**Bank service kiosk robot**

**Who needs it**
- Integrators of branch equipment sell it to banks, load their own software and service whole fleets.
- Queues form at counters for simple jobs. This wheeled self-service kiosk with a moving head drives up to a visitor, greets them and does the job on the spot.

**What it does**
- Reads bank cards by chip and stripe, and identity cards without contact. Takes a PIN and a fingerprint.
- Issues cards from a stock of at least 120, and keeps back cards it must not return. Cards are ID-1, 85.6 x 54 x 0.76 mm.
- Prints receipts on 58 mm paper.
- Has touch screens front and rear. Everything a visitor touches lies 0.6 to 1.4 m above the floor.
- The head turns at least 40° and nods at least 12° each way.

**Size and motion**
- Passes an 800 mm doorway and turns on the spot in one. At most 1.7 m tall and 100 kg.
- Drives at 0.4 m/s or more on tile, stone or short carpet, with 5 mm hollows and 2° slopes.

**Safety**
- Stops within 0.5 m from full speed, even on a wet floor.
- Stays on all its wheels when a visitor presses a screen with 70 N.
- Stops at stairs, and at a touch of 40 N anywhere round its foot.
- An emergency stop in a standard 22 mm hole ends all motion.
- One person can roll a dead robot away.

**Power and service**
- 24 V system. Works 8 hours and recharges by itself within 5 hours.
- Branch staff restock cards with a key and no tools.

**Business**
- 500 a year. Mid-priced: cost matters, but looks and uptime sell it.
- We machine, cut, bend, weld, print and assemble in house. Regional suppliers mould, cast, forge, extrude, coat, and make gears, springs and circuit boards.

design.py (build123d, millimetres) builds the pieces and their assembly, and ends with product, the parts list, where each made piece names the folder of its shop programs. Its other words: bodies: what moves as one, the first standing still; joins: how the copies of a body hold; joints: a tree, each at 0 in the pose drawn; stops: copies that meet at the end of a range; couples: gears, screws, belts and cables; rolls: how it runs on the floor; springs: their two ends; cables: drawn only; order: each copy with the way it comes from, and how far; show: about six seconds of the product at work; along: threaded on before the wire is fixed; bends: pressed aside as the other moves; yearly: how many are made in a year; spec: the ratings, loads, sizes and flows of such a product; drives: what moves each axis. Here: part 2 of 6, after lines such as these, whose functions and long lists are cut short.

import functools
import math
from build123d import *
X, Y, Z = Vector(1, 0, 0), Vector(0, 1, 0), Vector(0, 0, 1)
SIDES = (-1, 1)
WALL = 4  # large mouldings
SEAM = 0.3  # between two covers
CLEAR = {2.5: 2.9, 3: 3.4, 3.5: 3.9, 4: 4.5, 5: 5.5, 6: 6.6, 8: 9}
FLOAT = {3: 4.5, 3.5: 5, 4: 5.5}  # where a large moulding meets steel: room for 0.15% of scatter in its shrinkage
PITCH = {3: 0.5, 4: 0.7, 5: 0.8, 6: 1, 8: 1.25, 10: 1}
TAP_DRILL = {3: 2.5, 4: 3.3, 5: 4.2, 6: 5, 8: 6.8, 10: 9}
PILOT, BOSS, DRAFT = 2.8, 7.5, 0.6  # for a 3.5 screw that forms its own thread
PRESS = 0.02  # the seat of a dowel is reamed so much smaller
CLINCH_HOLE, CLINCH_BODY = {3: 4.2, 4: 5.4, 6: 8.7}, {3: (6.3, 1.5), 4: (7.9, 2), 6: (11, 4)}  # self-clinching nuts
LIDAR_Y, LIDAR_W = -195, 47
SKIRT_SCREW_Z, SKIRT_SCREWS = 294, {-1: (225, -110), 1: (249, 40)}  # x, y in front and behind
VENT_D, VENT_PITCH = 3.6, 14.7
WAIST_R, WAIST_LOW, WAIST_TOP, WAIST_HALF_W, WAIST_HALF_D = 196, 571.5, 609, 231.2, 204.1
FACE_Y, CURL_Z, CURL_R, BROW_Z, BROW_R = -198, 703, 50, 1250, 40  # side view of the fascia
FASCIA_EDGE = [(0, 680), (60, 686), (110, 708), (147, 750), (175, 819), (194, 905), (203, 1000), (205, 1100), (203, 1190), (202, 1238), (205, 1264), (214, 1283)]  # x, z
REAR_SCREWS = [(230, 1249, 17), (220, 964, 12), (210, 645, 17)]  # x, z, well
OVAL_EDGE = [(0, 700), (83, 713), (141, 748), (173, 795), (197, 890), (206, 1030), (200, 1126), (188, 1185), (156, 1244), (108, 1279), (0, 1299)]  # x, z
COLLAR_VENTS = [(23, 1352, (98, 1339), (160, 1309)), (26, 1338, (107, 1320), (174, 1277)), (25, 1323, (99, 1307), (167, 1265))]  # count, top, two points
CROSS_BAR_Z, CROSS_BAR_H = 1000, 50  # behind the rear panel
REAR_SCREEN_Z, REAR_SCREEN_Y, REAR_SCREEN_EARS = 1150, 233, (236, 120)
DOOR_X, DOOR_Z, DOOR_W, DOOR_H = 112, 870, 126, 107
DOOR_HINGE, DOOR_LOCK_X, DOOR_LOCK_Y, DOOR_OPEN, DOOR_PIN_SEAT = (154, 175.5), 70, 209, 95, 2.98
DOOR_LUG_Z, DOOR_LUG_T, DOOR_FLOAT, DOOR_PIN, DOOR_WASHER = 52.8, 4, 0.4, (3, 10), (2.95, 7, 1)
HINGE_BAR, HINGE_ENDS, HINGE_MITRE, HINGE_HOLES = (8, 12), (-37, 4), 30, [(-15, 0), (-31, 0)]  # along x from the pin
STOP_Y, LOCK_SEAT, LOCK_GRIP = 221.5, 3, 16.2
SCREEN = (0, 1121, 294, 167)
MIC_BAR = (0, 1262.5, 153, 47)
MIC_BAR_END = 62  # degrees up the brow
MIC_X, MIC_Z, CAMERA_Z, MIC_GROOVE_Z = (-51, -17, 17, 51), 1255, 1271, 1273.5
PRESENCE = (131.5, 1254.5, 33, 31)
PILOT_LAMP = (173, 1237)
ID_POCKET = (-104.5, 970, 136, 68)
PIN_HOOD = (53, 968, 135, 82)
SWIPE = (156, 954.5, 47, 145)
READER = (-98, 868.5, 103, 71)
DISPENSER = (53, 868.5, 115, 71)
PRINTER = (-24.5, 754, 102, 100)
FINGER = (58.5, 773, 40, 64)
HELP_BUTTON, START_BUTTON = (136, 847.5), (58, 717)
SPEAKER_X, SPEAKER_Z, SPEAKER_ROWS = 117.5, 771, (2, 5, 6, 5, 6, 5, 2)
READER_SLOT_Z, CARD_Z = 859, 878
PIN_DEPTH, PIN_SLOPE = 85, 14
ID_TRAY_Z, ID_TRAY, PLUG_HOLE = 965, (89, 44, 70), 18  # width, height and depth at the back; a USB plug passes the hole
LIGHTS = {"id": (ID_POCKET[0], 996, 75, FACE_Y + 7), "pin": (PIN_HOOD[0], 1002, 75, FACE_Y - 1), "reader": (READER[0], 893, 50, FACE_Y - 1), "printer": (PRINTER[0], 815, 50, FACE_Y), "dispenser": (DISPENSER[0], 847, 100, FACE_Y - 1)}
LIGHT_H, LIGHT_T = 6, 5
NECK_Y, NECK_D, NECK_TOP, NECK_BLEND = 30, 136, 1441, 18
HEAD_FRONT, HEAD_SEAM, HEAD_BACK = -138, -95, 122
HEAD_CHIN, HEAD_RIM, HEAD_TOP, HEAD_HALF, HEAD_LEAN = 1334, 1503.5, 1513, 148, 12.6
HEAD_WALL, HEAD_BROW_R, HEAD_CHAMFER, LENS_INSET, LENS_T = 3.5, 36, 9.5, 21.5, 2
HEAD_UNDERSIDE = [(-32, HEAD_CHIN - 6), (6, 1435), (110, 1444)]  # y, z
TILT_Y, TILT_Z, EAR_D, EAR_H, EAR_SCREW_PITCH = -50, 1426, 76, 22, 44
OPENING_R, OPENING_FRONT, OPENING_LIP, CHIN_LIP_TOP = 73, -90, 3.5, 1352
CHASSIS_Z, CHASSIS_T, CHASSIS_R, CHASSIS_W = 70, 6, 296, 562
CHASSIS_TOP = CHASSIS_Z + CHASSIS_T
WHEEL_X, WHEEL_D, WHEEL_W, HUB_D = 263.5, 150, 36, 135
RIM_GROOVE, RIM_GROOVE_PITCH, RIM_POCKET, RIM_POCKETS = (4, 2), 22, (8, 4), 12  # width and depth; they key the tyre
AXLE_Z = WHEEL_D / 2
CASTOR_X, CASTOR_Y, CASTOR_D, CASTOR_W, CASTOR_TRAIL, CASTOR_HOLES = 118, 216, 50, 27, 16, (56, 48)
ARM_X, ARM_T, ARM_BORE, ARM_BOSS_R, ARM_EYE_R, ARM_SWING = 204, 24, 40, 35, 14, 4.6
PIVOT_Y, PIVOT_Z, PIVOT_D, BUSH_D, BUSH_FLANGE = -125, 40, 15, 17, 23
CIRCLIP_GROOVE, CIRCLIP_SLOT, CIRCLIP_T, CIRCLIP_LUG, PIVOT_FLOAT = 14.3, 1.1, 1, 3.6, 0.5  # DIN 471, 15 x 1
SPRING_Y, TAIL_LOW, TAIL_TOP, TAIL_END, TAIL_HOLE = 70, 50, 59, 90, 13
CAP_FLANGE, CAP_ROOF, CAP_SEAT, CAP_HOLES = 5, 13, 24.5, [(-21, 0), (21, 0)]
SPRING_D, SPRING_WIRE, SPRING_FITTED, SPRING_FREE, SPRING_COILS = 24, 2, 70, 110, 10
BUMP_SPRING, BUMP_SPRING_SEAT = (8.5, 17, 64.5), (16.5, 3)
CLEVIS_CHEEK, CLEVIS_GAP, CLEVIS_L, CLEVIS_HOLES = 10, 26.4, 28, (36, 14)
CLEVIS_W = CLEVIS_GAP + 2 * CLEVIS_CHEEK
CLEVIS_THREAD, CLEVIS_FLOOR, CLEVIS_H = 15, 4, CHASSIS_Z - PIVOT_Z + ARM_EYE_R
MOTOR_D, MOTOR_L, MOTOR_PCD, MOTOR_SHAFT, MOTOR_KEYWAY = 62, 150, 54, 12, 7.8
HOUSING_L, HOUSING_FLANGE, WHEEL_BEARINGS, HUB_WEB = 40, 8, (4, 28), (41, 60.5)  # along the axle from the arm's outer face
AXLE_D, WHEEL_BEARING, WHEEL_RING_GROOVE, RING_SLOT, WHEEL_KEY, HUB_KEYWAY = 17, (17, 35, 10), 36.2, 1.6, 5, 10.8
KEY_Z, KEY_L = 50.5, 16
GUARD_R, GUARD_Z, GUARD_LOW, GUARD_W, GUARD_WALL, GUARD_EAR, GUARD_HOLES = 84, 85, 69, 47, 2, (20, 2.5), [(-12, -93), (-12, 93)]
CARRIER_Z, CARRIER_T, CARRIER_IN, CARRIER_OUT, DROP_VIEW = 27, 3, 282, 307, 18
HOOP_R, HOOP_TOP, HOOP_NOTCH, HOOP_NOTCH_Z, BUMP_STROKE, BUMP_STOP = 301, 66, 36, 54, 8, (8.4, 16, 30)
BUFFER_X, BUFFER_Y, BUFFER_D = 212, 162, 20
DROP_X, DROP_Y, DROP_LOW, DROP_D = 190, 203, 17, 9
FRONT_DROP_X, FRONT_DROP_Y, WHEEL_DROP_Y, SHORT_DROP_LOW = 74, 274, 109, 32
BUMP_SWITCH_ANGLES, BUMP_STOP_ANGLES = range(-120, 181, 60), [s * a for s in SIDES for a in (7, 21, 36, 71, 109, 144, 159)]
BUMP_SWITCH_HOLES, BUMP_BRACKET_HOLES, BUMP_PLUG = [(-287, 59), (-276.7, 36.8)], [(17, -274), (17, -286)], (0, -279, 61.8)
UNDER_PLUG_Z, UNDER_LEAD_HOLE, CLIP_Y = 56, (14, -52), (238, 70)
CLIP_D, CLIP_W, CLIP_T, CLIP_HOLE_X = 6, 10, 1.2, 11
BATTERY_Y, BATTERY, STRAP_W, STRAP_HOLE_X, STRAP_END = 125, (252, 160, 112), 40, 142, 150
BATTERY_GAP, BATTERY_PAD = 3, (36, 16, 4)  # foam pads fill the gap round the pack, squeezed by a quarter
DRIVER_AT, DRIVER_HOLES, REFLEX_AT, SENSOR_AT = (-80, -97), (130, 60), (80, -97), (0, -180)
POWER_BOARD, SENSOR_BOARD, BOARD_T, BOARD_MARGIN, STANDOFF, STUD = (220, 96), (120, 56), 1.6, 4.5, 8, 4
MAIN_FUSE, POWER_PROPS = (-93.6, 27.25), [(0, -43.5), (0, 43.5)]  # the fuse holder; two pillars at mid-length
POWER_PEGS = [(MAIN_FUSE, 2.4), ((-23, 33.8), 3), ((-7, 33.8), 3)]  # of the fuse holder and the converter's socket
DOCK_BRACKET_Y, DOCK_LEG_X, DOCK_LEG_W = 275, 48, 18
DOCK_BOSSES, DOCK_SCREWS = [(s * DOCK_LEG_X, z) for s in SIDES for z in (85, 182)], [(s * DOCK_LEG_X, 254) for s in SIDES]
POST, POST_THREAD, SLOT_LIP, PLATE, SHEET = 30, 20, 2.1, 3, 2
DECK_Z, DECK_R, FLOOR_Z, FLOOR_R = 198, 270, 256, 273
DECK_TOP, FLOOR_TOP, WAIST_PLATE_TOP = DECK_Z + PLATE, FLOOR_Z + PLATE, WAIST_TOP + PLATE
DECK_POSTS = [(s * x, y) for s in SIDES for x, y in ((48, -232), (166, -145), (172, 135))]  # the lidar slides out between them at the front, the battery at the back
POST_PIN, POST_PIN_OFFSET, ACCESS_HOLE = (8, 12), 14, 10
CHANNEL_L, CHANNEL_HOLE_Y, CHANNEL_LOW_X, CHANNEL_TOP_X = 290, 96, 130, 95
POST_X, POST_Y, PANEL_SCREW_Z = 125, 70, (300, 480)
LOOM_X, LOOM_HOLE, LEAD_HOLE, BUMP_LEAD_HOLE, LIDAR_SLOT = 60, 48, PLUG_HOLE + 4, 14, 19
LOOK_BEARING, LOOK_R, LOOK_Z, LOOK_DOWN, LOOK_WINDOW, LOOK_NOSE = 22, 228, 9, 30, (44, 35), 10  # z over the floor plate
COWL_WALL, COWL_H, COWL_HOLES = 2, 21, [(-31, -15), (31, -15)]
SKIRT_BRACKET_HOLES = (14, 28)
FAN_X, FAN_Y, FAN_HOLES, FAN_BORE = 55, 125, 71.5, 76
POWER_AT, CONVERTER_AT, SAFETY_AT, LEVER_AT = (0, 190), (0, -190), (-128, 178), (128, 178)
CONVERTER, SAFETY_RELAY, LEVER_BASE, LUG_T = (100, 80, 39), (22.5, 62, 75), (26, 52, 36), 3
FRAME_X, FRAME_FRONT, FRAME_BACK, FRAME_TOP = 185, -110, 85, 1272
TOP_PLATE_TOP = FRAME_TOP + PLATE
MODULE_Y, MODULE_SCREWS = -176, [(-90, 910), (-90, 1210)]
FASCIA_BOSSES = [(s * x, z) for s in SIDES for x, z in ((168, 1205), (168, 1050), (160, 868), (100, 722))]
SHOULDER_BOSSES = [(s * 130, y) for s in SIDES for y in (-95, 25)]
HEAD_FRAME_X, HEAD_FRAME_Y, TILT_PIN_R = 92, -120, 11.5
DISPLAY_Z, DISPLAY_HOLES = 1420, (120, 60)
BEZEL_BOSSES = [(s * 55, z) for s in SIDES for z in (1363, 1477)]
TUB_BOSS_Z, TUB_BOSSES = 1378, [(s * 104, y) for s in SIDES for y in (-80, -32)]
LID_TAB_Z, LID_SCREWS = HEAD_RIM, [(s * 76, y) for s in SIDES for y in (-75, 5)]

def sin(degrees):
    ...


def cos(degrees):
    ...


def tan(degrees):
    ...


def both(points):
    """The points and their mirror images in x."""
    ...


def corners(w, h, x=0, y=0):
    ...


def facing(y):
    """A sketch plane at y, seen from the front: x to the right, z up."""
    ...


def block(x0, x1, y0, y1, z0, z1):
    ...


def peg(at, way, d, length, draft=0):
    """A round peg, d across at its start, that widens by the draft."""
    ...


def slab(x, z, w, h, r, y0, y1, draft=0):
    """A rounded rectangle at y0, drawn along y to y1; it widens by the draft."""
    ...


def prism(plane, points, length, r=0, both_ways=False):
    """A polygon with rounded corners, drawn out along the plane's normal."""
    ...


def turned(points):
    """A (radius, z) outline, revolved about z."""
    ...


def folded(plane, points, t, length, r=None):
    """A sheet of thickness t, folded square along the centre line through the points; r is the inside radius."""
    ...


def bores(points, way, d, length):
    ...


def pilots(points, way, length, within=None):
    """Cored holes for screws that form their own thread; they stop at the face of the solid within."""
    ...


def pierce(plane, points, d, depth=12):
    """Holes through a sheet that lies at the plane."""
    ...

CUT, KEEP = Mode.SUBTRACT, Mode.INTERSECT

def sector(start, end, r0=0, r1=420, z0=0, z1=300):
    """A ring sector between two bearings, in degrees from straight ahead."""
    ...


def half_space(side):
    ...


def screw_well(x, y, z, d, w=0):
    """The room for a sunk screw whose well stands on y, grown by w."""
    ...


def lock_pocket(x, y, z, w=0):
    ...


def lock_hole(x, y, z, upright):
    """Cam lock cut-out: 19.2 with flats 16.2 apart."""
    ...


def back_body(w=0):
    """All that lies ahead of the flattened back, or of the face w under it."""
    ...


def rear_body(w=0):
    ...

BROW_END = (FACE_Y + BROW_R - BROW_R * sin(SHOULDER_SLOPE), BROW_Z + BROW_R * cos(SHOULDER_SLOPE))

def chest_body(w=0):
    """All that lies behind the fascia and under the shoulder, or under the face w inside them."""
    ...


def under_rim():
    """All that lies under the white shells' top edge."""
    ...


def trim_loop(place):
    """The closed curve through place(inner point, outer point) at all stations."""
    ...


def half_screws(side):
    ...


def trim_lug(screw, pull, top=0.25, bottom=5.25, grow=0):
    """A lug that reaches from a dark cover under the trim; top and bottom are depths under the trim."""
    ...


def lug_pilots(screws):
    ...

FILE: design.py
def oval_prism(grow):
    """The rear panel's outline, grown a little."""
    middle, half_w, half_h = (OVAL_EDGE[0][1] + OVAL_EDGE[-1][1]) / 2, max(OVAL_EDGE)[0], (OVAL_EDGE[-1][1] - OVAL_EDGE[0][1]) / 2
    points = OVAL_EDGE + [(-x, z) for x, z in OVAL_EDGE[-2:0:-1]]
    with BuildPart() as part:
        with BuildSketch(facing(300)):
            with BuildLine():
                Spline([(x * (1 + grow / half_w), middle + (z - middle) * (1 + grow / half_h)) for x, z in points], periodic=True)
            make_face()
        extrude(amount=200)
    return part.part


def collar_vents():
    holes = []
    for count, top, (x1, z1), (x2, z2) in COLLAR_VENTS:
        row = Edge.make_spline([Vector(x, 0, z) for x, z in ((-x2, z2), (-x1, z1), (0, top), (x1, z1), (x2, z2))])
        holes += [row.position_at(k / (count - 1)) for k in range(count)]
    return holes


def rear_wells():
    return both([(x, FRAME_BACK, z, d) for x, z, d in REAR_SCREWS])


def cross_bar():
    """It spans the rear shell's opening, and takes the mould's sprue."""
    return (slab(0, CROSS_BAR_Z, 460, CROSS_BAR_H, 2, 230, 120, 1) & oval_prism(-3)) - back_body(8)


def make_torso_rear():
    with BuildPart() as shell:
        add(rear_body())
        add(rear_body(WALL) - (oval_prism(2.6) - back_body(6.7)) - [cross_bar(), *(screw_well(*p, 3) for p in rear_wells())], mode=CUT)
        add([under_rim() & half_space(1)], mode=KEEP)
        add(oval_prism(0) - back_body(WALL + 0.15), mode=CUT)  # leaves a ledge for the panel
        add(oval_prism(-7) - cross_bar(), mode=CUT)
        add(oval_prism(-1) & block(-300, 300, 0, 300, DOOR_Z - 68, DOOR_Z - 10), mode=CUT)  # room for the doors' hinges
        add([screw_well(*p) for p in rear_wells()], mode=CUT)
        add(bores([p[:3] for p in rear_wells()], Y, FLOAT[4], 5), mode=CUT)
        add(bores([p + Y * 130 for p in collar_vents()], Y, VENT_D, 100), mode=CUT)
    return shell.part


def screen_hump(w):
    """The rear screen's raised bezel, or what lies w under it."""
    return slab(0, REAR_SCREEN_Z, 259 - 2 * w, 199 - 2 * w, 20 - w, REAR_SCREEN_Y - w, 180, 9)


def door_prism(side, grow):
    return slab(side * DOOR_X, DOOR_Z, DOOR_W + 2 * grow, DOOR_H + 2 * grow, 9 + grow, 140, 260)


def hinge_lugs(side):
    """A door's two lugs round its pins."""
    x, y = side * DOOR_HINGE[0], DOOR_HINGE[1]
    outline = [(x - 4, y - 4), (x + 4, y - 4), (x + 4.3, y + 20), (x - 4.3, y + 20)]
    wedge = [(y + 4 + out, s * (DOOR_LUG_T / 2 + out * tan(DRAFT))) for out, s in ((-10, -1), (20, -1), (20, 1), (-10, 1))]
    lug = prism(Plane.XY, outline, DOOR_LUG_T, 3.5, True) & prism(Plane.YZ.offset(x), wedge, 6, both_ways=True)
    return [lug.moved(Pos(0, 0, DOOR_Z + s * (DOOR_LUG_Z - DOOR_LUG_T / 2))) & back_body(2) for s in SIDES]


def hinge_face(side, end):
    """Where the pin leaves a door's lower (-1) or upper (1) hinge block."""
    return Vector(side * DOOR_HINGE[0], DOOR_HINGE[1], DOOR_Z + end * (DOOR_LUG_Z + DOOR_WASHER[2]) + DOOR_FLOAT * (end > 0))


HINGES = [(side, end) for side in SIDES for end in SIDES]
HINGE_BLOCKS = [Plane(hinge_face(side, end) + Z * end * HINGE_BAR[1] / 2, X * side, Z * side) for side, end in HINGES]
HINGE_BOSSES = [plane.from_local_coords((x, HINGE_BAR[0] / 2, z)) for plane in HINGE_BLOCKS for x, z in HINGE_HOLES]


def make_hinge_block():
    # It is screwed to two bosses of the oval panel, whose wall its mitre follows
    (deep, high), (start, end) = HINGE_BAR, HINGE_ENDS
    lean = deep / 2 * tan(HINGE_MITRE)
    with BuildPart() as bar:
        add(prism(Plane.XY, [(start, -deep / 2), (end + lean, -deep / 2), (end - lean, deep / 2), (start, deep / 2)], high / 2, both_ways=True))
        add(pierce(Plane.XY, [(0, 0)], DOOR_PIN_SEAT, high) + pierce(facing(0), HINGE_HOLES, CLEAR[3.5]), mode=CUT)
    return bar.part


def door_ledge(side):
    return slab(side * (DOOR_X - DOOR_W / 2 - 2), DOOR_Z, 10, 80, 2, 140, 260)


def stop_pad(w):
    return peg((0, STOP_Y - w, DOOR_Z), -Y, 33, 5 - w)


def make_oval_panel():
    ears = corners(*REAR_SCREEN_EARS, 0, REAR_SCREEN_Z)
    inside = REAR_SCREEN_Y - WALL
    with BuildPart() as panel:
        add(oval_prism(-0.4) & back_body())
        add(screen_hump(0))
        add((back_body(WALL) - [door_ledge(s) - back_body(7) for s in SIDES]) + screen_hump(WALL), mode=CUT)
        add(slab(0, REAR_SCREEN_Z, 209, 157, 1, inside, REAR_SCREEN_Y + 1, 35), mode=CUT)
        add([peg((x, inside - 10, z), Y, BOSS, 11, 1) for x, z in ears])
        add(pilots([(x, inside - 10, z) for x, z in ears], Y, 11.5), mode=CUT)
        add(stop_pad(0))
        add(peg((0, 200, DOOR_Z), Y, 22.3, 30), mode=CUT)  # standard hole of a 22 mm stop button
        add([peg(p, Y, BOSS, 22, DRAFT) & back_body(2) for p in HINGE_BOSSES])
        add(pilots(HINGE_BOSSES, Y, 22, back_body(2.8)), mode=CUT)
        for side in SIDES:
            add(door_prism(side, 0.5) - (back_body(WALL + 0.15) & door_ledge(side)), mode=CUT)
            add([slab(side * 40.5, DOOR_Z + t * 4, 12, 2.5, 0.5, DOOR_LOCK_Y - LOCK_GRIP + 0.1, 230, 0.6) & back_body(3) for t in SIDES])  # the lock's cam bears on these ribs
    return panel.part


def make_door(side, drilled=True):
    lock = (side * DOOR_LOCK_X, DOOR_LOCK_Y, DOOR_Z)
    with BuildPart() as door:
        add(door_prism(side, -0.5) & back_body())
        add(back_body(WALL) - lock_pocket(*lock, LOCK_SEAT), mode=CUT)
        add([lock_pocket(*lock), lock_hole(*lock, False)], mode=CUT)
        add(hinge_lugs(side))
        if drilled:
            add(peg((side * DOOR_HINGE[0], DOOR_HINGE[1], DOOR_Z - 62), Z, 3.2, 124), mode=CUT)
    return door.part


def fascia_lugs(**depths):
    return [trim_lug(screw, -Y, **depths) for screw in half_screws(-1)]


def shoulder_lugs(**depths):
    return [trim_lug(screw, Z, **depths) for screw in half_screws(1)]


def speaker_holes():
    return [(s * SPEAKER_X + (k - (count - 1) / 2) * 7.8, SPEAKER_Z + (row - 3) * 6.8) for s in SIDES for row, count in enumerate(SPEAKER_ROWS) for k in range(count)]


UNIT_BOSS_Y = FACE_Y + WALL + 8
UNIT_BOSSES = {"printer": [(PRINTER[0] - 57, PRINTER[1] + 38), (PRINTER[0] - 57, PRINTER[1] - 30), (PRINTER[0] + 57, PRINTER[1] - 20)],
               "finger": [(FINGER[0] + 25, FINGER[1] - 22), (FINGER[0], FINGER[1] + 38)],
               "speaker": [(s * SPEAKER_X, SPEAKER_Z + t * 30) for s in SIDES for t in SIDES],
               "mic": [(s * 66, 1244) for s in SIDES]}
SWIPE_SCREWS = [(SWIPE[0], SWIPE[1] + s * 50) for s in SIDES]


def opening(field, r, grow=0.3):
    x, z, w, h = field
    return slab(x, z, w + 2 * grow, h + 2 * grow, r + grow, FACE_Y - 15, FACE_Y + 40)


def light_slot(name):
    x, z, length, y = LIGHTS[name]
    return slab(x, z, length + 0.1, LIGHT_H + 0.1, (LIGHT_H + 0.1) / 2, y + 9, y - 3, DRAFT if name == "pin" else 0)


def mic_holes():
    return [*bores([(x, FACE_Y - 2, MIC_Z) for x in MIC_X], Y, 5, 12), peg((0, FACE_Y - 2, CAMERA_Z), Y, 14, 25)]


def fascia_outline():
    return Solid.extrude(Face(Wire([trim_loop(lambda a, b: Vector(a.X, -260, a.Z))])), Y * 200)


def make_fascia(drilled=True):
    inside = FACE_Y + WALL
    small = [p for group in UNIT_BOSSES.values() for p in group]
    with BuildPart() as fascia:
        add(chest_body())
        add(chest_body(WALL), mode=CUT)
        add(block(-300, 300, -230, BROW_END[0], 0, 1500), mode=KEEP)
        add(fascia_outline(), mode=KEEP)
        add([(lug & chest_body(1)) - block(-300, 300, BROW_END[0] - 0.5, 0, 0, 1500) for lug in fascia_lugs()])
        if drilled:
            add(lug_pilots(half_screws(-1)), mode=CUT)
        add([opening(field, r) for field, r in ((SCREEN, 4), (ID_POCKET, 3), (PIN_HOOD, 7), (READER, 6), (DISPENSER, 6), (PRINTER, 4), (FINGER, 6), (PRESENCE, 3))], mode=CUT)
        add(opening(MIC_BAR, 5) - chest_body(2.1), mode=CUT)
        add([*mic_holes(), light_slot("printer"), slab(*LIGHTS["printer"][:2], 80, 11, 4, FACE_Y - 1, FACE_Y + 0.8)], mode=CUT)
        for points, d in ((speaker_holes(), 3), ([PILOT_LAMP], 5.1), ([HELP_BUTTON], 12.2), ([START_BUTTON], 22.3), (SWIPE_SCREWS, CLEAR[3]), ([SWIPE[:2]], PLUG_HOLE)):
            add(pierce(facing(FACE_Y), points, d), mode=CUT)
        for points, y in ((FASCIA_BOSSES, MODULE_Y), (small, UNIT_BOSS_Y)):
            add([peg((x, y, z), -Y, BOSS, y - inside + 1, 0.7) for x, z in points])
            add(pilots([(x, y, z) for x, z in points], -Y, y - inside + 1.5), mode=CUT)
    return fascia.part


def neck_body(w=0):
    """The shoulder with the neck blended onto it, or what lies w under them."""
    with BuildPart() as body:
        add(chest_body(w))
        add(peg((0, NECK_Y, NECK_TOP + w), -Z, NECK_D - 2 * w, 160, 0.7))
        root = [e for e in body.edges() if 1290 < e.center().Z < 1360 and all(abs(math.hypot(p.X, p.Y - NECK_Y) - NECK_D / 2 + w) < 3 for p in (e @ 0, e @ 0.5, e @ 1)) and abs((e @ 0).Z - (e @ 1).Z) < 60]
        fillet(root, NECK_BLEND + w)
    return body.part


def make_shoulder_cover(drilled=True):
    plan = Face(Wire([trim_loop(lambda a, b: Vector(a.X, a.Y - max(FASCIA_EDGE[-1][1] - a.Z, 0) / 2, 1270))]))
    bosses = [(*p, TOP_PLATE_TOP) for p in SHOULDER_BOSSES]
    with BuildPart() as cover:
        add(neck_body())
        add(neck_body(WALL), mode=CUT)
        add(block(-300, 300, BROW_END[0] + SEAM, 300, 1275, 1500), mode=KEEP)
        add(Solid.extrude(plan, Z * 200), mode=KEEP)
        add([lug & chest_body(1) for lug in shoulder_lugs()])
        if drilled:
            add(lug_pilots(half_screws(1)), mode=CUT)
        add([peg(p, Z, BOSS, 45, 0.7) & chest_body(2) for p in bosses])
        add(pilots(bosses, Z, 31, chest_body(3)), mode=CUT)
    return cover.part


def past_mic_bar():
    return block(-90, 90, -50, -10, 0, 60).moved(Plane((0, FACE_Y + BROW_R, BROW_Z), X, (0, sin(MIC_BAR_END), cos(MIC_BAR_END))).location)


def make_mic_bar():
    with BuildPart() as bar:
        add(opening(MIC_BAR, 5, -0.3) & chest_body(-0.3))
        add(chest_body(2), mode=CUT)
        add([past_mic_bar(), *mic_holes()], mode=CUT)
        add(peg((0, FACE_Y - 2, CAMERA_Z), Y, 20, 25) - chest_body(0.6), mode=CUT)
        add(slab(0, MIC_GROOVE_Z, MIC_BAR[2] + 4, 1.4, 0.5, FACE_Y - 2, FACE_Y + 20) - chest_body(0.3), mode=CUT)
    return bar.part


BEZEL_SCREWS = {"id": [(ID_POCKET[0], ID_POCKET[1] + s * 42) for s in SIDES], "pin": [(PIN_HOOD[0], PIN_HOOD[1] + s * 49) for s in SIDES],
                "reader": [(READER[0] - 42, 894), (READER[0] + 42, 839)], "dispenser": [(DISPENSER[0] - 48, 898), (DISPENSER[0] + 48, 857)]}


def bezel_frame(name, field, r, flange):
    """A plate that fills its opening in the fascia, with two bosses to the module plate."""
    x, z, w, h = field
    inside = FACE_Y + WALL
    with BuildPart() as frame:
        add(slab(x, z, w - 0.4, h - 0.4, r, FACE_Y, inside, 1))
        if flange:
            add([slab(x, z, w + 4, h + 4, r + 2, inside, inside + 2), *(slab(*p, 14, 14, 3, inside, inside + 2) for p in BEZEL_SCREWS[name])])
        add([peg((bx, MODULE_Y, bz), -Y, BOSS, MODULE_Y - inside + (-1 if flange else 1), 0.7) for bx, bz in BEZEL_SCREWS[name]])
        add(pilots([(bx, MODULE_Y, bz) for bx, bz in BEZEL_SCREWS[name]], -Y, 16 if flange else 19), mode=CUT)
    return frame.part


def id_hollows(w=0):
    """The tray, in which an ID-1 card lies flat over the reader, and the shallow field round it, grown by w."""
    x, z, wide, high = ID_POCKET
    return [slab(x, z, wide - 8 + 2 * w, high - 7 + 2 * w, 1.5 + w, FACE_Y + 8 + w, FACE_Y - 1 if not w else FACE_Y + 3, 2),
            slab(x, ID_TRAY_Z, ID_TRAY[0] + 2 * w, ID_TRAY[1] + 2 * w, 1 + w, FACE_Y + ID_TRAY[2] + w, FACE_Y + 4, 2)]


def make_id_pocket():
    x, z = ID_POCKET[:2]
    with BuildPart() as pocket:
        add(bezel_frame("id", ID_POCKET, 3, True))
        add(id_hollows(2.5))
        add(id_hollows(), mode=CUT)
        add([block(x + s * 41, x + s * 61, FACE_Y + 5.2, FACE_Y + 9, h - 1, h + 1) for s in SIDES for h in (991, 997)])  # card guides
        add(light_slot("id"), mode=CUT)
    return pocket.part


PIN_FLOOR = Plane((PIN_HOOD[0], FACE_Y + 45, 931.5 + 45 * tan(PIN_SLOPE)), X, (0, -sin(PIN_SLOPE), cos(PIN_SLOPE)))
PIN_SCREWS = [(-45, 0), (45, 0)]


def pin_hollow(w=0):
    """The hooded recess with its sloping floor, grown by w."""
    x, low, top = PIN_HOOD[0], 931.5, 997
    with BuildPart() as hollow:
        for depth in (-1 if not w else 3, PIN_DEPTH + w):
            floor, roof = low + depth * tan(PIN_SLOPE) - w, top - depth * tan(2) + w
            with BuildSketch(facing(FACE_Y + depth)):
                with Locations((x, (floor + roof) / 2)):
                    RectangleRounded(127 + 2 * w - 2 * depth * tan(2), roof - floor, 3 + w)
        loft(ruled=True)
    return hollow.part


def make_pin_hood(drilled=True):
    with BuildPart() as hood:
        add(bezel_frame("pin", PIN_HOOD, 7, True))
        add(pin_hollow(2.5))
        add([pin_hollow(), light_slot("pin")], mode=CUT)
        add(slab(PIN_HOOD[0], 958, PLUG_HOLE, PLUG_HOLE / 2, 2, FACE_Y + PIN_DEPTH - 1, FACE_Y + PIN_DEPTH + 5), mode=CUT)  # for the keypad's plug
        if drilled:
            add(pierce(PIN_FLOOR, PIN_SCREWS, CLEAR[3], 8), mode=CUT)
    return hood.part


def make_reader_bezel():
    """The slot takes an ID-1 card, 54 x 0.76."""
    x, z = READER[0], READER_SLOT_Z
    with BuildPart() as bezel:
        add(bezel_frame("reader", READER, 6, False))
        add(slab(x, z, 78, 26, 10, FACE_Y - 6, FACE_Y + 1, 4))
        add(slab(x, z, 69, 18, 7, FACE_Y, FACE_Y - 7, 8), mode=CUT)
        add([slab(x, z, 65, 4, 1, FACE_Y - 7, FACE_Y + 6), slab(x + 6, z, 4, 17, 1, FACE_Y - 7, FACE_Y + 1.5), light_slot("reader")], mode=CUT)
    return bezel.part


def dispenser_lip(w=0):
    return slab(DISPENSER[0], CARD_Z - 1, 106 - 2 * w, 24 - 2 * w, 5 - w, FACE_Y - 5 + w, FACE_Y + (5 if w else 1), 4)


def make_dispenser_bezel():
    """The slot takes an ID-1 card, 54 x 0.76."""
    x = DISPENSER[0]
    with BuildPart() as bezel:
        add(bezel_frame("dispenser", DISPENSER, 6, False))
        add(dispenser_lip())
        add(dispenser_lip(3), mode=CUT)
        add([slab(x, CARD_Z, 57, 2.6, 0.8, FACE_Y - 7, FACE_Y + 6), light_slot("dispenser")], mode=CUT)
        add(peg((x, FACE_Y - 7, CARD_Z - 17), Y, 45, 10) & block(0, 120, -220, -180, CARD_Z, CARD_Z + 9), mode=CUT)  # room for a thumb
    return bezel.part


def make_light_guide(length):
    with BuildPart() as guide:
        with BuildSketch():
            SlotOverall(length, LIGHT_H)
        extrude(amount=LIGHT_T)
    return guide.part


# ---------------------------------------------------------------- head skin
def head_half(z):
    return HEAD_HALF - (HEAD_RIM - z) * tan(HEAD_LEAN)


def head_outline(y, w):
    """The head seen from the front, w inside its edge; it runs out above the top."""
    r, top = 520 - w, HEAD_TOP + 20
    side = lambda z: head_half(z) - w / cos(HEAD_LEAN)
    corner_z = HEAD_CHIN + 12
    for _ in range(4):
        corner_z = HEAD_CHIN + 520 - math.sqrt(r ** 2 - side(corner_z) ** 2)
    with BuildSketch() as outline:
        with BuildLine():
            ThreePointArc((-side(corner_z), corner_z), (0, HEAD_CHIN + w), (side(corner_z), corner_z))
            Polyline((side(corner_z), corner_z), (side(top), top), (-side(top), top), (-side(corner_z), corner_z))
        make_face()
        fillet(outline.vertices().group_by(Axis.Y)[0], 42 - w)
    return facing(y) * outline.face()


@functools.cache
def tub_body(w=0):
    """The head behind the bezel and under the lid, or what lies w inside it."""
    chin, step, tail = HEAD_UNDERSIDE
    side = [(HEAD_SEAM - 1 - w, chin[1]), (chin[0] - w, chin[1]), (step[0] - w * 0.7, step[1] + w), (tail[0] - w * 0.85, tail[1] + w), (HEAD_BACK - w * 0.8, HEAD_RIM + w), (HEAD_SEAM - 1 - w, HEAD_RIM + w)]
    with BuildPart() as body:
        with BuildSketch(Plane.YZ) as profile:
            Polygon(*side, align=None)
            fillet(profile.vertices().sort_by_distance(side[2])[0], 40 + w)
        extrude(amount=200, both=True)
        add(Solid.extrude(head_outline(-150, w), Y * 300), mode=KEEP)
        fillet([e for e in body.edges() if e.center().Y > tail[0] - 5 and abs((e @ 0).Z - (e @ 1).Z) > 40], 28 - w)
    return body.part


def ear_seat(side):
    """On the head's side, with z pointing out."""
    out = Vector(side * cos(HEAD_LEAN), 0, -sin(HEAD_LEAN))
    return Plane((side * head_half(TILT_Z + 2), TILT_Y, TILT_Z + 2), Y, out)


def neck_opening():
    """Room for the hood. At full tilt its front edge stays 25 from the neck."""
    with BuildPart() as room:
        with BuildSketch(Plane.XY.offset(1300)) as outline:
            add(neck_plan(OPENING_R))
            fillet(outline.vertices().group_by(Axis.Y)[0], 4)
        extrude(amount=160)
    return room.part


def neck_plan(r):
    """Round behind the neck's axis, and straight ahead of it."""
    with BuildSketch() as plan:
        with BuildLine():
            ThreePointArc((r, NECK_Y), (0, NECK_Y + r), (-r, NECK_Y))
            Polyline((-r, NECK_Y), (-r, OPENING_FRONT), (r, OPENING_FRONT), (r, NECK_Y))
        make_face()
    return plan.face()

def opening_lips():
    """One hangs round the back of the opening, and one stands inside the chin."""
    _, (y0, z0), (y1, z1) = HEAD_UNDERSIDE
    strip = prism(Plane.YZ, [(y0, z0 - OPENING_LIP), (y1, z1 - OPENING_LIP), (y1, z1 + 1.5), (y0, z0 + 1.5)], 100, both_ways=True)
    chin = [(OPENING_FRONT - 2.8, HEAD_CHIN), (OPENING_FRONT - 0.2, HEAD_CHIN), (OPENING_FRONT - 0.5, CHIN_LIP_TOP), (OPENING_FRONT - 2.5, CHIN_LIP_TOP)]
    outside, inside = (Solid.make_loft([Pos(0, 0, z) * neck_plan(OPENING_R + grow).outer_wire() for z, grow in zip((z0 - 5, z1 + 5), grows)], ruled=True) for grows in ((2.3, 2.7), (0.3, -0.1)))
    return [(strip & outside) - inside - tub_body(2.5), prism(Plane.YZ, chin, OPENING_R, both_ways=True) & tub_body(2.5)]


def make_head_tub(drilled=True):
    bosses = [(*p, TUB_BOSS_Z) for p in TUB_BOSSES]
    with BuildPart() as tub:
        add(tub_body())
        add(tub_body(HEAD_WALL), mode=CUT)
        add(block(-200, 200, -200, HEAD_SEAM + SEAM, 1300, 1600), mode=CUT)
        add(prism(Plane.XY.offset(1340), [(-88, -19), (88, -19), (106, 8), (108, 98), (-108, 98), (-106, 8)], 110, 9) - tub_body(1), mode=CUT)  # sunken field round the neck
        add(opening_lips())
        add(neck_opening(), mode=CUT)
        add([peg(p, -Z, BOSS - 0.5, 40, DRAFT) & tub_body(2) for p in bosses])
        add(pilots(bosses, -Z, 28, tub_body(2.5)), mode=CUT)
        for side in SIDES if drilled else ():
            add(pierce(ear_seat(side), [(s * EAR_SCREW_PITCH / 2, 0) for s in SIDES], CLEAR[3.5], 9), mode=CUT)
    return tub.part


def lid_body(w=0):
    sections = []
    for z in (HEAD_RIM - w, HEAD_TOP - w):
        inset = (z - HEAD_RIM) * 0.77 + w * 1.25
        with BuildSketch() as plan:
            Polygon((inset - HEAD_HALF, HEAD_SEAM + SEAM - w), (HEAD_HALF - inset, HEAD_SEAM + SEAM - w), (HEAD_HALF - inset, HEAD_BACK - inset), (inset - HEAD_HALF, HEAD_BACK - inset), align=None)
            fillet(plan.vertices().group_by(Axis.Y)[-1], 28 - inset)
        sections.append(Pos(0, 0, z) * plan.wire())
    return Solid.make_loft(sections, ruled=True)


def make_head_lid():
    with BuildPart() as lid:
        add(lid_body())
        add(lid_body(3), mode=CUT)
        add([peg((*p, LID_TAB_Z), Z, 12, HEAD_TOP - LID_TAB_Z - 1, 2) for p in LID_SCREWS])  # screw wells
        add([peg((*p, LID_TAB_Z + 3), Z, 7, 15, 2) for p in LID_SCREWS], mode=CUT)
        add(bores([(*p, LID_TAB_Z) for p in LID_SCREWS], Z, CLEAR[3], 4), mode=CUT)
    return lid.part


@functools.cache
def brow_body(w=0):
    """The face from the side: flat, then over the brow."""
    back = HEAD_SEAM + w
    with BuildPart() as body:
        with BuildSketch(Plane.YZ) as profile:
            Polygon((HEAD_FRONT + w, 1320), (back, 1320), (back, HEAD_TOP - w), (HEAD_FRONT + w, HEAD_TOP - w - 0.8), align=None)
            fillet(profile.vertices().sort_by_distance((HEAD_FRONT, HEAD_TOP))[0], HEAD_BROW_R - w)
        extrude(amount=200, both=True)
    return body.part


@functools.cache
def bezel_body(w=0):
    with BuildPart() as body:
        add(Solid.make_loft([head_outline(HEAD_SEAM + 6, w - 0.1).outer_wire(), head_outline(HEAD_FRONT - 6, w + 0.9).outer_wire()], ruled=True))
        add(brow_body(w), mode=KEEP)
        flat = [f for f in body.faces() if abs(f.center().X) < 1 and f.center().Z > 1400 and f.center().Y < HEAD_SEAM - 1]
        chamfer([e for f in flat for e in f.edges() if not (e.length > 200 and e.center().Z > 1400)], HEAD_CHAMFER - 0.6 * w)
    return body.part


def lens_prism(grow):
    return Solid.extrude(head_outline(HEAD_FRONT - 5, LENS_INSET - grow), Y * (HEAD_SEAM - HEAD_FRONT + 1 + grow))


def make_head_bezel():
    bosses = [(x, HEAD_FRAME_Y, z) for x, z in BEZEL_BOSSES]
    with BuildPart() as bezel:
        add(bezel_body())
        add(bezel_body(WALL), mode=CUT)
        add(lens_prism(0.2) - brow_body(LENS_T + 0.1), mode=CUT)
        add(slab(0, DISPLAY_Z, 156, 88, 2, HEAD_FRONT, HEAD_FRONT + 8), mode=CUT)
        add([peg(p, -Y, BOSS, HEAD_FRAME_Y - HEAD_FRONT - 3, 0.7) for p in bosses])
        add(pilots(bosses, -Y, 14), mode=CUT)
    return bezel.part


def make_face_lens():
    with BuildPart() as lens:
        add(brow_body() & lens_prism(0))
        add(brow_body(LENS_T), mode=CUT)
    return lens.part


def make_ear():
    r = EAR_D / 2
    bosses = [(s * EAR_SCREW_PITCH / 2, 0, 0) for s in SIDES]
    with BuildPart() as ear:
        add(turned([(r, 0), (r - 0.4, EAR_H - 1), (r - 1.4, EAR_H), (r - 8, EAR_H), (r - 9, EAR_H - 1), (0, EAR_H - 1), (0, EAR_H - 3.5), (r - 3, EAR_H - 3.5), (r - 2.6, 0)]))
        add([peg(p, Z, BOSS - 1, EAR_H - 3, 0.7) for p in bosses])
        add(pilots(bosses, Z, EAR_H - 3.5), mode=CUT)
    return ear.part


# ---------------------------------------------------------------- chassis and drives
def level(z):
    return Plane.XY.offset(z)


def spun(points, angle):
    """The points, turned about z."""
    return [(x * cos(angle) - y * sin(angle), x * sin(angle) + y * cos(angle)) for x, y in points]


def circle_of(r, count, start=45):
    return [(r * cos(start + k * 360 / count), r * sin(start + k * 360 / count)) for k in range(count)]


def holes(points, d):
    """Round faces at the points, to be cut from a sketch as holes."""
    return [Pos(*p) * Face(Wire.make_circle(d / 2)) for p in points]


def board_holes(size, at=(0, 0)):
    return corners(size[0] - 2 * BOARD_MARGIN, size[1] - 2 * BOARD_MARGIN, *at)


def lathe_form(points, chamfers=(), size=0.5):
    """A turned outline; the corners of these numbers are chamfered."""
    with BuildPart() as part:
        with BuildSketch(Plane.XZ) as section:
            Polygon(*points, align=None)
            if chamfers:
                chamfer([section.vertices().sort_by_distance(points[k])[0] for k in chamfers], size)
        revolve(axis=Axis.Z)
    return part.part


CASTORS, BUFFERS, DROPS = corners(2 * CASTOR_X, 2 * CASTOR_Y), corners(2 * BUFFER_X, 2 * BUFFER_Y), corners(2 * DROP_X, 2 * DROP_Y)
CASTOR_SCREWS = [p for castor in CASTORS for p in corners(*CASTOR_HOLES, *castor)]
FRONT_DROPS, REAR_DROPS = (both([(FRONT_DROP_X, s * FRONT_DROP_Y)]) for s in SIDES)
WHEEL_DROPS = corners(2 * WHEEL_X, 2 * WHEEL_DROP_Y)
SHORT_DROPS = FRONT_DROPS + WHEEL_DROPS + REAR_DROPS
GUARD_SCREWS, CLIP_SCREWS = both([(WHEEL_X + x, y) for x, y in GUARD_HOLES]), [(CLIP_HOLE_X, y) for y in CLIP_Y]
BUMP_STOPS = [spun([(0, BUMP_STROKE + BUMP_STOP[1] / 2 - HOOP_R)], angle)[0] for angle in BUMP_STOP_ANGLES]
BUMP_LEADS = [spun([(-2, BUMP_PLUG[1])], angle)[0] for angle in BUMP_SWITCH_ANGLES[:-1]] + [UNDER_LEAD_HOLE]
CLEVIS_SCREWS = both(corners(*CLEVIS_HOLES, ARM_X, PIVOT_Y))
BUMP_BRACKET_SCREWS = [p for angle in BUMP_SWITCH_ANGLES for p in spun(BUMP_BRACKET_HOLES, angle)]
STRAP_SCREWS, SPRING_BOLTS, LOOM_HOLES = both([(STRAP_HOLE_X, BATTERY_Y)]), both([(ARM_X, SPRING_Y)]), both([(LOOM_X, 0)])
CAP_SCREWS = [(x + u, y + v) for x, y in SPRING_BOLTS for u, v in CAP_HOLES]
DRIVER_SCREWS = corners(*DRIVER_HOLES, *DRIVER_AT)
BASE_STANDOFFS = board_holes(SENSOR_BOARD, REFLEX_AT) + board_holes(SENSOR_BOARD, SENSOR_AT)
POWER_STANDOFFS = [(POWER_AT[0] + x, POWER_AT[1] + y) for x, y in board_holes(POWER_BOARD) + POWER_PROPS]
MOTOR_SCREWS = circle_of(MOTOR_PCD / 2, 4)


def post_pins(posts):
    """A pin stands in one slot of each post, and keeps it from turning."""
    return [(x - math.copysign(POST_PIN_OFFSET, x), y) for x, y in posts]


def make_chassis_plate():
    inner, outer, front, back = ARM_X - ARM_T / 2 - 2, ARM_X + ARM_T / 2 + 2, PIVOT_Y + 19, TAIL_END + 5
    bay = [(34, -36), (inner, -36), (inner, front), (outer, front), (outer, -80), (300, -80), (300, 80), (243, 80), (243, 45), (outer, 45), (outer, back), (inner, back), (inner, 36), (34, 36)]
    with BuildPart() as plate:
        with BuildSketch(level(CHASSIS_Z)) as outline:
            Circle(CHASSIS_R)
            Rectangle(CHASSIS_W, 3 * CHASSIS_R, mode=KEEP)
            for side in SIDES:
                Polygon(*((side * x, y) for x, y in bay[::side]), align=None, mode=CUT)  # for motor, arm and wheel
            with Locations(*both([(DOCK_LEG_X, DOCK_BRACKET_Y - SHEET - 0.2)])):
                Rectangle(DOCK_LEG_W + 8, 40, align=(Align.CENTER, Align.MIN), mode=CUT)  # their ends back the dock bracket's legs
            with Locations((0, BATTERY_Y + 30)):
                Rectangle(110, 140, mode=CUT)
            fillet([v for v in outline.vertices() if abs(v.Y) > 1], 3)
            for points, d in ((CASTOR_SCREWS, 6), (BUFFERS, CLEAR[6]), (DROPS + SHORT_DROPS, 10), (CLEVIS_SCREWS, CLEAR[5]), (BUMP_STOPS, 8), (BUMP_LEADS, BUMP_LEAD_HOLE), (DECK_POSTS, CLEAR[8]),
                              (post_pins(DECK_POSTS), POST_PIN[0] - PRESS), (STRAP_SCREWS, 5), (BUMP_BRACKET_SCREWS + DRIVER_SCREWS + CAP_SCREWS + GUARD_SCREWS + CLIP_SCREWS, 4), (BASE_STANDOFFS, 3)):
                add(holes(points, d), mode=CUT)
        extrude(amount=CHASSIS_T)
    return plate.part


def make_clevis():
    """It hangs under the chassis."""
    with BuildPart() as clevis:
        add(prism(facing(CLEVIS_L / 2), clevis_section(), CLEVIS_L))
        add(pierce(Plane.YZ, [(0, CHASSIS_Z - PIVOT_Z)], PIVOT_D, CLEVIS_W), mode=CUT)
        add([tapped_hole((*p, 0), Z, 5, CLEVIS_THREAD) for p in corners(*CLEVIS_HOLES)], mode=CUT)
    return clevis.part


def clevis_section(stock=0):
    """The extrusion has stock on the fork's inner faces."""
    half, inner, mouth = CLEVIS_W / 2, CLEVIS_GAP / 2 - stock, CLEVIS_GAP / 2 + 1
    cheek = [(half, 0), (half, CLEVIS_H), (mouth, CLEVIS_H), (inner, CLEVIS_H - 1 - stock), (inner, CLEVIS_FLOOR)]
    return cheek + [(-x, z) for x, z in cheek[::-1]]


def tapped_hole(at, way, d, depth):
    """A blind thread, with its drilled hole three pitches deeper."""
    core, deep = TAP_DRILL[d] / 2, depth + 3 * PITCH[d]
    return turned([(0, 0), (d / 2, 0), (d / 2, depth), (core, depth), (core, deep), (0, deep + core * tan(31))]).moved(Plane(at, z_dir=way).location)


ARM_PIVOT = (PIVOT_Y, PIVOT_Z - AXLE_Z)


def arm_outline():
    """The swing arm from the side, about the wheel's axle."""
    pivot = Vector(*ARM_PIVOT)
    heading, spread = math.degrees(math.atan2(pivot.Y, pivot.X)), math.degrees(math.acos((ARM_BOSS_R - ARM_EYE_R) / pivot.length))
    rim = lambda centre, r, a: Vector(centre) + Vector(cos(a), sin(a)) * r
    low, top, end = TAIL_LOW - AXLE_Z, TAIL_TOP - AXLE_Z, TAIL_END
    with BuildSketch() as outline:
        Circle(ARM_BOSS_R)
        with Locations(pivot):
            Circle(ARM_EYE_R)
        Polygon(rim((0, 0), ARM_BOSS_R, heading - spread), rim(pivot, ARM_EYE_R, heading - spread), rim(pivot, ARM_EYE_R, heading + spread), rim((0, 0), ARM_BOSS_R, heading + spread), align=None)
        Polygon((0, low), (end, low), (end, top), (0, top), align=None)
        fillet([v for v in outline.vertices() if 5 < v.X < end - 1 and low - 1 < v.Y < top + 1], 8)
        fillet([v for v in outline.vertices() if v.X > end - 1], 2)
    return outline.face()


def make_swing_arm():
    with BuildPart() as arm:
        extrude(arm_outline(), ARM_T / 2, both=True)
        add(pierce(Plane.XY, [(0, 0)], ARM_BORE, ARM_T) + pierce(Plane.XY, [ARM_PIVOT], BUSH_D, ARM_T), mode=CUT)
        chamfer([e for e in arm.edges().filter_by(GeomType.CIRCLE) if e.is_closed], 0.5)
        add(pierce(Plane.XY, MOTOR_SCREWS, CLEAR[5], ARM_T), mode=CUT)
        add(peg((SPRING_Y, 0, 0), -Y, TAIL_HOLE, 40), mode=CUT)
    return arm.part


def make_bearing_housing():
    pilot, bore, ring = ARM_BORE / 2 - 0.02, WHEEL_BEARING[1] / 2, WHEEL_RING_GROOVE / 2
    first, lip = WHEEL_BEARINGS[0], WHEEL_BEARINGS[1] + WHEEL_BEARING[2]
    with BuildPart() as housing:
        add(lathe_form([(bore, -3), (pilot, -3), (pilot, 0), (33, 0), (33, HOUSING_FLANGE), (22, HOUSING_FLANGE), (22, HOUSING_L), (15, HOUSING_L), (15, lip), (bore, lip),
                        (bore, first), (ring, first), (ring, first - RING_SLOT), (bore, first - RING_SLOT)], (0, 1, 3, 4, 6)))
        add(pierce(level(4), MOTOR_SCREWS, CLEAR[5]), mode=CUT)
    return housing.part


AXLE_START, AXLE_END, KEY_FLOOR = -20, HUB_WEB[1] - 0.5, AXLE_D / 2 - 3


def make_stub_axle(plain=False):
    """The bearings' seat is ground to k5; the plain axle has stock on it."""
    seat, hub, socket, shoulder = AXLE_D / 2 + (0.08 if plain else 0.005), AXLE_D / 2 - 0.01, MOTOR_SHAFT / 2, WHEEL_BEARINGS[0]
    step = WHEEL_BEARINGS[1] + WHEEL_BEARING[2] + 1
    with BuildPart() as axle:
        add(lathe_form([(socket, AXLE_START), (12.5, AXLE_START), (12.5, shoulder - 2), (11.2, shoulder - 2), (11.2, shoulder), (seat, shoulder), (seat, step), (hub, step + 2),
                        (hub, AXLE_END), (0, AXLE_END), (0, socket * tan(31)), (socket, 0)], (0, 1, 2, 8)))
        add(tapped_hole((0, 0, AXLE_END), -Z, 6, 17), mode=CUT)
        if not plain:
            add(block(0, MOTOR_KEYWAY, -2, 2, AXLE_START, -2), mode=CUT)  # keyway DIN 6885, 4 wide
            with BuildSketch(Plane((KEY_FLOOR, 0, KEY_Z), Z, X)):
                SlotOverall(KEY_L + 0.2, WHEEL_KEY)
            extrude(amount=5, mode=CUT)
    return axle.part


def make_spacer(bore, outside, length):
    with BuildPart() as spacer:
        add(lathe_form([(bore / 2, 0), (outside / 2, 0), (outside / 2, length), (bore / 2, length)], (0, 3), 0.3))
    return spacer.part


def make_bearing_spacer():
    return make_spacer(AXLE_D + 0.1, 22, WHEEL_BEARINGS[1] - WHEEL_BEARINGS[0] - WHEEL_BEARING[2])


def make_hub_spacer():
    return make_spacer(AXLE_D + 0.1, 22, HUB_WEB[0] - WHEEL_BEARINGS[1] - WHEEL_BEARING[2])


ARM_FACE = ARM_X + ARM_T / 2
RIM_MIDDLE = WHEEL_X - ARM_FACE
RIM_START, RIM_END = (RIM_MIDDLE + s * WHEEL_W / 2 for s in SIDES)
RIM_GROOVES = [RIM_MIDDLE + s * RIM_GROOVE_PITCH / 2 for s in SIDES]


def rim_grooves():
    wide, deep = RIM_GROOVE
    return [make_ring(HUB_D - 2 * deep, HUB_D + 2, wide).moved(Pos(0, 0, z - wide / 2)) for z in RIM_GROOVES]


def rim_pockets():
    across, deep = RIM_POCKET
    return [peg((x, y, RIM_MIDDLE), (x, y, 0), across, deep + 1) for x, y in circle_of(HUB_D / 2 - deep, RIM_POCKETS)]


def make_wheel_hub(plain=False):
    bore, rim, inside = AXLE_D / 2, HUB_D / 2, HUB_D / 2 - 6
    with BuildPart() as hub:
        add(lathe_form([(bore, HUB_WEB[0]), (inside, HUB_WEB[0]), (inside, RIM_START), (rim, RIM_START), (rim, RIM_END), (inside, RIM_END), (inside, HUB_WEB[1]), (bore, HUB_WEB[1])], (0, 2, 5, 7)))
        if not plain:
            add(rim_grooves() + rim_pockets(), mode=CUT)
            add(block(0, HUB_KEYWAY, -WHEEL_KEY / 2, WHEEL_KEY / 2, *HUB_WEB), mode=CUT)  # keyway DIN 6885, 5 wide
    return hub.part


def make_tyre():
    edge = WHEEL_D / 2 - 0.4
    with BuildPart() as tyre:
        add(lathe_form([(HUB_D / 2, RIM_START), (edge, RIM_START), (WHEEL_D / 2, RIM_MIDDLE), (edge, RIM_END), (HUB_D / 2, RIM_END)], (1, 3), 1.5))
        add(rim_grooves() + rim_pockets())
    return tyre.part


CIRCLIP_X = ARM_X + CLEVIS_W / 2 + PIVOT_FLOAT
PIVOT_HALF = CIRCLIP_X + CIRCLIP_SLOT + 2.7


def make_pivot_pin(plain=False):
    """One bar through both clevises keeps the wheels in line. Each arm swings on it in two bushes of its own, so it carries no torque."""
    r = PIVOT_D / 2 - (0 if plain else 0.02)
    with BuildPart() as pin:
        add(lathe_form([(0, -PIVOT_HALF), (r, -PIVOT_HALF), (r, PIVOT_HALF), (0, PIVOT_HALF)], (1, 2), 1))
        if not plain:
            with Locations((0, 0, CIRCLIP_X), (0, 0, -CIRCLIP_X - CIRCLIP_SLOT)):
                add(make_ring(CIRCLIP_GROOVE, PIVOT_D + 1, CIRCLIP_SLOT), mode=CUT)
    return pin.part


def guard_flanks(w, inboard=0):
    """All that lies w inside the wheel guard's two drafted sides, and further inboard."""
    high = GUARD_Z + GUARD_R + 1
    foot, top = (GUARD_W / 2 - w - (z - GUARD_LOW) * tan(1) for z in (GUARD_LOW, high))
    return prism(Plane.XZ, [(-foot - inboard, GUARD_LOW), (foot, GUARD_LOW), (top, high), (-top - inboard, high)], 2 * GUARD_R, both_ways=True)


def guard_arch(r):
    """An arch about the axle at the top of its travel, with legs that spread."""
    spread = 3
    knee = (r * cos(spread), GUARD_Z + r * sin(spread))
    foot = (knee[0] + (knee[1] - GUARD_LOW) * tan(spread), GUARD_LOW)
    with BuildPart() as arch:
        with BuildSketch(Plane.YZ):
            with BuildLine():
                ThreePointArc(knee, (0, GUARD_Z + r), (-knee[0], knee[1]))
                Polyline((-knee[0], knee[1]), (-foot[0], foot[1]), foot, knee)
            make_face()
        extrude(amount=GUARD_W, both=True)
    return arch.part


def guard_body(w=0):
    return guard_arch(GUARD_R - w) & guard_flanks(w)


def guard_notch():
    """The bearing housing passes through the inner side."""
    return guard_arch(28) & block(-GUARD_W, 0, -WHEEL_D, WHEEL_D, 0, WHEEL_D)


def make_wheel_guard():
    """It stands on the chassis; its outer side reaches down past the plate's edge."""
    with BuildPart() as guard:
        add(guard_body())
        with BuildSketch(level(CHASSIS_TOP)):
            with Locations((GUARD_HOLES[1][0], 0)):
                RectangleRounded(GUARD_EAR[0], 2 * GUARD_HOLES[1][1] + 14, 5)
        extrude(amount=GUARD_EAR[1])
        add(guard_body(GUARD_WALL), mode=CUT)
        add(guard_flanks(GUARD_WALL, 10) & block(-GUARD_W, GUARD_W, -WHEEL_D, WHEEL_D, 0, CHASSIS_TOP), mode=CUT)
        add(guard_notch(), mode=CUT)
        add(pierce(level(CHASSIS_TOP), GUARD_HOLES, 5), mode=CUT)
    return guard.part


SPRING_TOP = TAIL_TOP + SPRING_FITTED


def make_spring_cap(plain=False):
    """A cup over the spring. Its flange stops the arm on the way up; the bolt in its roof carries the down stop."""
    roof, seat = SPRING_TOP - CHASSIS_TOP, CAP_SEAT / 2
    pocket, floor = BUMP_SPRING_SEAT[0] / 2, roof + BUMP_SPRING_SEAT[1]
    with BuildPart() as cap:
        add(lathe_form([(14, 0), (26, 0), (26, CAP_FLANGE), (16.5, CAP_FLANGE), (16.5, roof + CAP_ROOF), (4, roof + CAP_ROOF), (4, floor), (pocket, floor), (pocket, roof),
                        (seat, roof), (seat, roof - 6), (14, roof - 9)], (0, 2, 4)))
        if not plain:
            add(pierce(Plane.XY, CAP_HOLES, CLEAR[4]), mode=CUT)
    return cap.part


def make_suspension_spring():
    return make_ring(SPRING_D - 2 * SPRING_WIRE, SPRING_D, SPRING_FITTED)


def make_bumper_carrier():
    """A flat ring, cut back where it would meet tyres, castors and drop sensors within its stroke, or hide the floor from a sensor."""
    room, sweep = BUMP_STROKE + 1, math.floor(math.hypot(CASTOR_TRAIL + CASTOR_D / 2, CASTOR_W / 2))
    with BuildPart() as carrier:
        with BuildSketch(level(CARRIER_Z)) as outline:
            Circle(CARRIER_OUT)
            Circle(CARRIER_IN, mode=CUT)
            for x, y in BUFFERS:
                SlotCenterPoint((x * 1.04, y * 1.04), (x, y), BUFFER_D + 2)
            RectangleRounded(2 * (WHEEL_X + room) + WHEEL_W, WHEEL_D, room + 3, mode=CUT)
            add(holes(CASTORS, 2 * (sweep + room)) + holes(DROPS, DROP_D + 2 * room) + holes(SHORT_DROPS, DROP_VIEW), mode=CUT)
            fillet([v for v in outline.vertices() if abs(math.hypot(v.X, v.Y) - CARRIER_IN) < 0.01], 5)
            add(holes(BUFFERS, CLEAR[6]), mode=CUT)
        extrude(amount=CARRIER_T)
    return carrier.part


HOOP_LOW = CARRIER_Z + CARRIER_T


def make_bumper_hoop():
    """It stands on the carrier, and is lower under the dock panel."""
    with BuildPart() as hoop:
        with BuildSketch(level(HOOP_LOW)):
            Circle(HOOP_R + SHEET)
            Circle(HOOP_R, mode=CUT)
        extrude(amount=HOOP_TOP - HOOP_LOW)
        add(sector(180 - HOOP_NOTCH, 180 + HOOP_NOTCH, z0=HOOP_NOTCH_Z), mode=CUT)
    return hoop.part


BUMP_SWITCH_W = 10.3  # V3 microswitch, holes 22.2 x 10.3


def make_switch_bracket():
    x, z = BUMP_SWITCH_W / 2 + SHEET / 2, CHASSIS_Z - SHEET / 2
    with BuildPart() as bracket:
        add(folded(facing(-268), [(x, 32), (x, z), (23.5, z)], SHEET, 24))
        add(pierce(Plane.YZ.offset(x), BUMP_SWITCH_HOLES, CLINCH_HOLE[3]) + pierce(level(z), BUMP_BRACKET_HOLES, CLEAR[4]), mode=CUT)
    return bracket.part


def make_battery_tray():
    half, z = BATTERY[1] / 2 + BATTERY_GAP + SHEET / 2, CHASSIS_TOP + SHEET / 2
    front, back = BATTERY_Y - half, BATTERY_Y + half
    with BuildPart() as tray:
        add(folded(Plane.YZ.offset(-BATTERY[0] / 2), [(front, z + 24), (front, z), (back, z), (back, z + 24)], SHEET, BATTERY[0]))
        with BuildSketch(level(CHASSIS_TOP)):
            with Locations((0, BATTERY_Y)):
                RectangleRounded(2 * STRAP_END, STRAP_W, 3)
            add(holes(STRAP_SCREWS, CLEAR[5]), mode=CUT)
        extrude(amount=SHEET)
        add(pierce(level(z), [p for p in CASTOR_SCREWS if abs(p[0]) < BATTERY[0] / 2 and front < p[1] < back], 8), mode=CUT)  # room for the tips of the castors' screws
    return tray.part


BATTERY_Z = CHASSIS_TOP + SHEET
STRAP_ROOF = BATTERY_Z + BATTERY[2] + BATTERY_GAP


def make_battery_strap():
    x, foot, low, top = BATTERY[0] / 2 + BATTERY_GAP + SHEET / 2, STRAP_END, BATTERY_Z + SHEET / 2, STRAP_ROOF + SHEET / 2
    with BuildPart() as strap:
        add(folded(facing(BATTERY_Y + STRAP_W / 2), [(-foot, low), (-x, low), (-x, top), (x, top), (x, low), (foot, low)], SHEET, STRAP_W))
        add(pierce(level(low), STRAP_SCREWS, CLEAR[5]), mode=CUT)
    return strap.part


def make_battery_pad():
    with BuildPart() as pad_:
        Box(*BATTERY_PAD, align=(Align.CENTER, Align.CENTER, Align.MIN))
    return pad_.part


def make_dock_bracket():
    """It hangs under the deck, and comes off with the dock panel; its legs bear on the chassis."""
    y, z = DOCK_BRACKET_Y - SHEET / 2, DECK_Z - SHEET / 2
    inner, outer = (DOCK_LEG_X + s * DOCK_LEG_W / 2 for s in SIDES)
    with BuildPart() as bracket:
        add(folded(Plane.YZ.offset(-outer), [(240, z), (y, z), (y, CHASSIS_Z)], SHEET, 2 * outer))
        add(prism(level(CHASSIS_Z), [(-inner, 261), (inner, 261), (inner, 290), (-inner, 290)], 140, 4), mode=CUT)
        add(pierce(level(z), DOCK_SCREWS, CLINCH_HOLE[4]) + pierce(facing(y), DOCK_BOSSES, CLEAR[3.5]), mode=CUT)
    return bracket.part


def make_board(size, pegs=(), props=()):
    with BuildPart() as board:
        with BuildSketch():
            RectangleRounded(*size, 3)
            add(holes([*board_holes(size), *props], 3.2) + [hole for at, d in pegs for hole in holes([at], d)], mode=CUT)
        extrude(amount=BOARD_T)
    return board.part


def make_power_board():
    return make_board(POWER_BOARD, POWER_PEGS, POWER_PROPS)


def make_sensor_board():
    return make_board(SENSOR_BOARD)


# ---------------------------------------------------------------- frame
def post_section():
    """Aluminium profile 30 x 30, slot 8."""
    slot = [(-4.1, -15), (-4.1, -15 + SLOT_LIP), (-8.25, -15 + SLOT_LIP), (-8.25, -10.2), (-4.1, -6)]
    side = [(-13.5, -15), *slot, *((-x, y) for x, y in slot[::-1]), (13.5, -15)]
    return [(round(x, 2), round(y, 2)) for k in range(4) for x, y in spun(side, 90 * k)]


def make_post(length):
    with BuildPart() as post:
        add(prism(Plane.XY, post_section(), length))
        add([tapped_hole((0, 0, 0), Z, 8, POST_THREAD), tapped_hole((0, 0, length), -Z, 8, POST_THREAD)], mode=CUT)
    return post.part


def make_deck_post():
    return make_post(DECK_Z - CHASSIS_TOP)


def make_skirt_post():
    return make_post(WAIST_TOP - FLOOR_TOP)


def lug_holes_of(size):
    """A unit on the floor plate has a lug at each end."""
    return [(0, s * (size[1] / 2 + 5)) for s in SIDES]


SUPPLY_SCREWS = [(x + u, y + v) for (x, y), size in ((CONVERTER_AT, CONVERTER), (SAFETY_AT, SAFETY_RELAY), (LEVER_AT, LEVER_BASE)) for u, v in lug_holes_of(size)]
SKIRT_POSTS, LIDAR_SCREWS = corners(2 * POST_X, 2 * POST_Y), both([(17, LIDAR_Y)])
CHANNEL_LOW_SCREWS, CHANNEL_TOP_SCREWS = corners(2 * CHANNEL_LOW_X, 2 * CHANNEL_HOLE_Y), corners(2 * CHANNEL_TOP_X, 2 * CHANNEL_HOLE_Y)
SKIRT_FEET = {side: both([(x, y - side * foot) for foot in SKIRT_BRACKET_HOLES]) for side, (x, y) in SKIRT_SCREWS.items()}
LOOKOUTS = [Rot(0, 0, s * LOOK_BEARING) * Pos(0, -LOOK_R, 0) for s in SIDES]
COWL_SCREWS = [p for s in SIDES for p in spun([(x, y - LOOK_R) for x, y in COWL_HOLES], s * LOOK_BEARING)]
FANS = both([(FAN_X, FAN_Y)])
FAN_SCREWS = [p for fan in FANS for p in corners(FAN_HOLES, FAN_HOLES, *fan)]
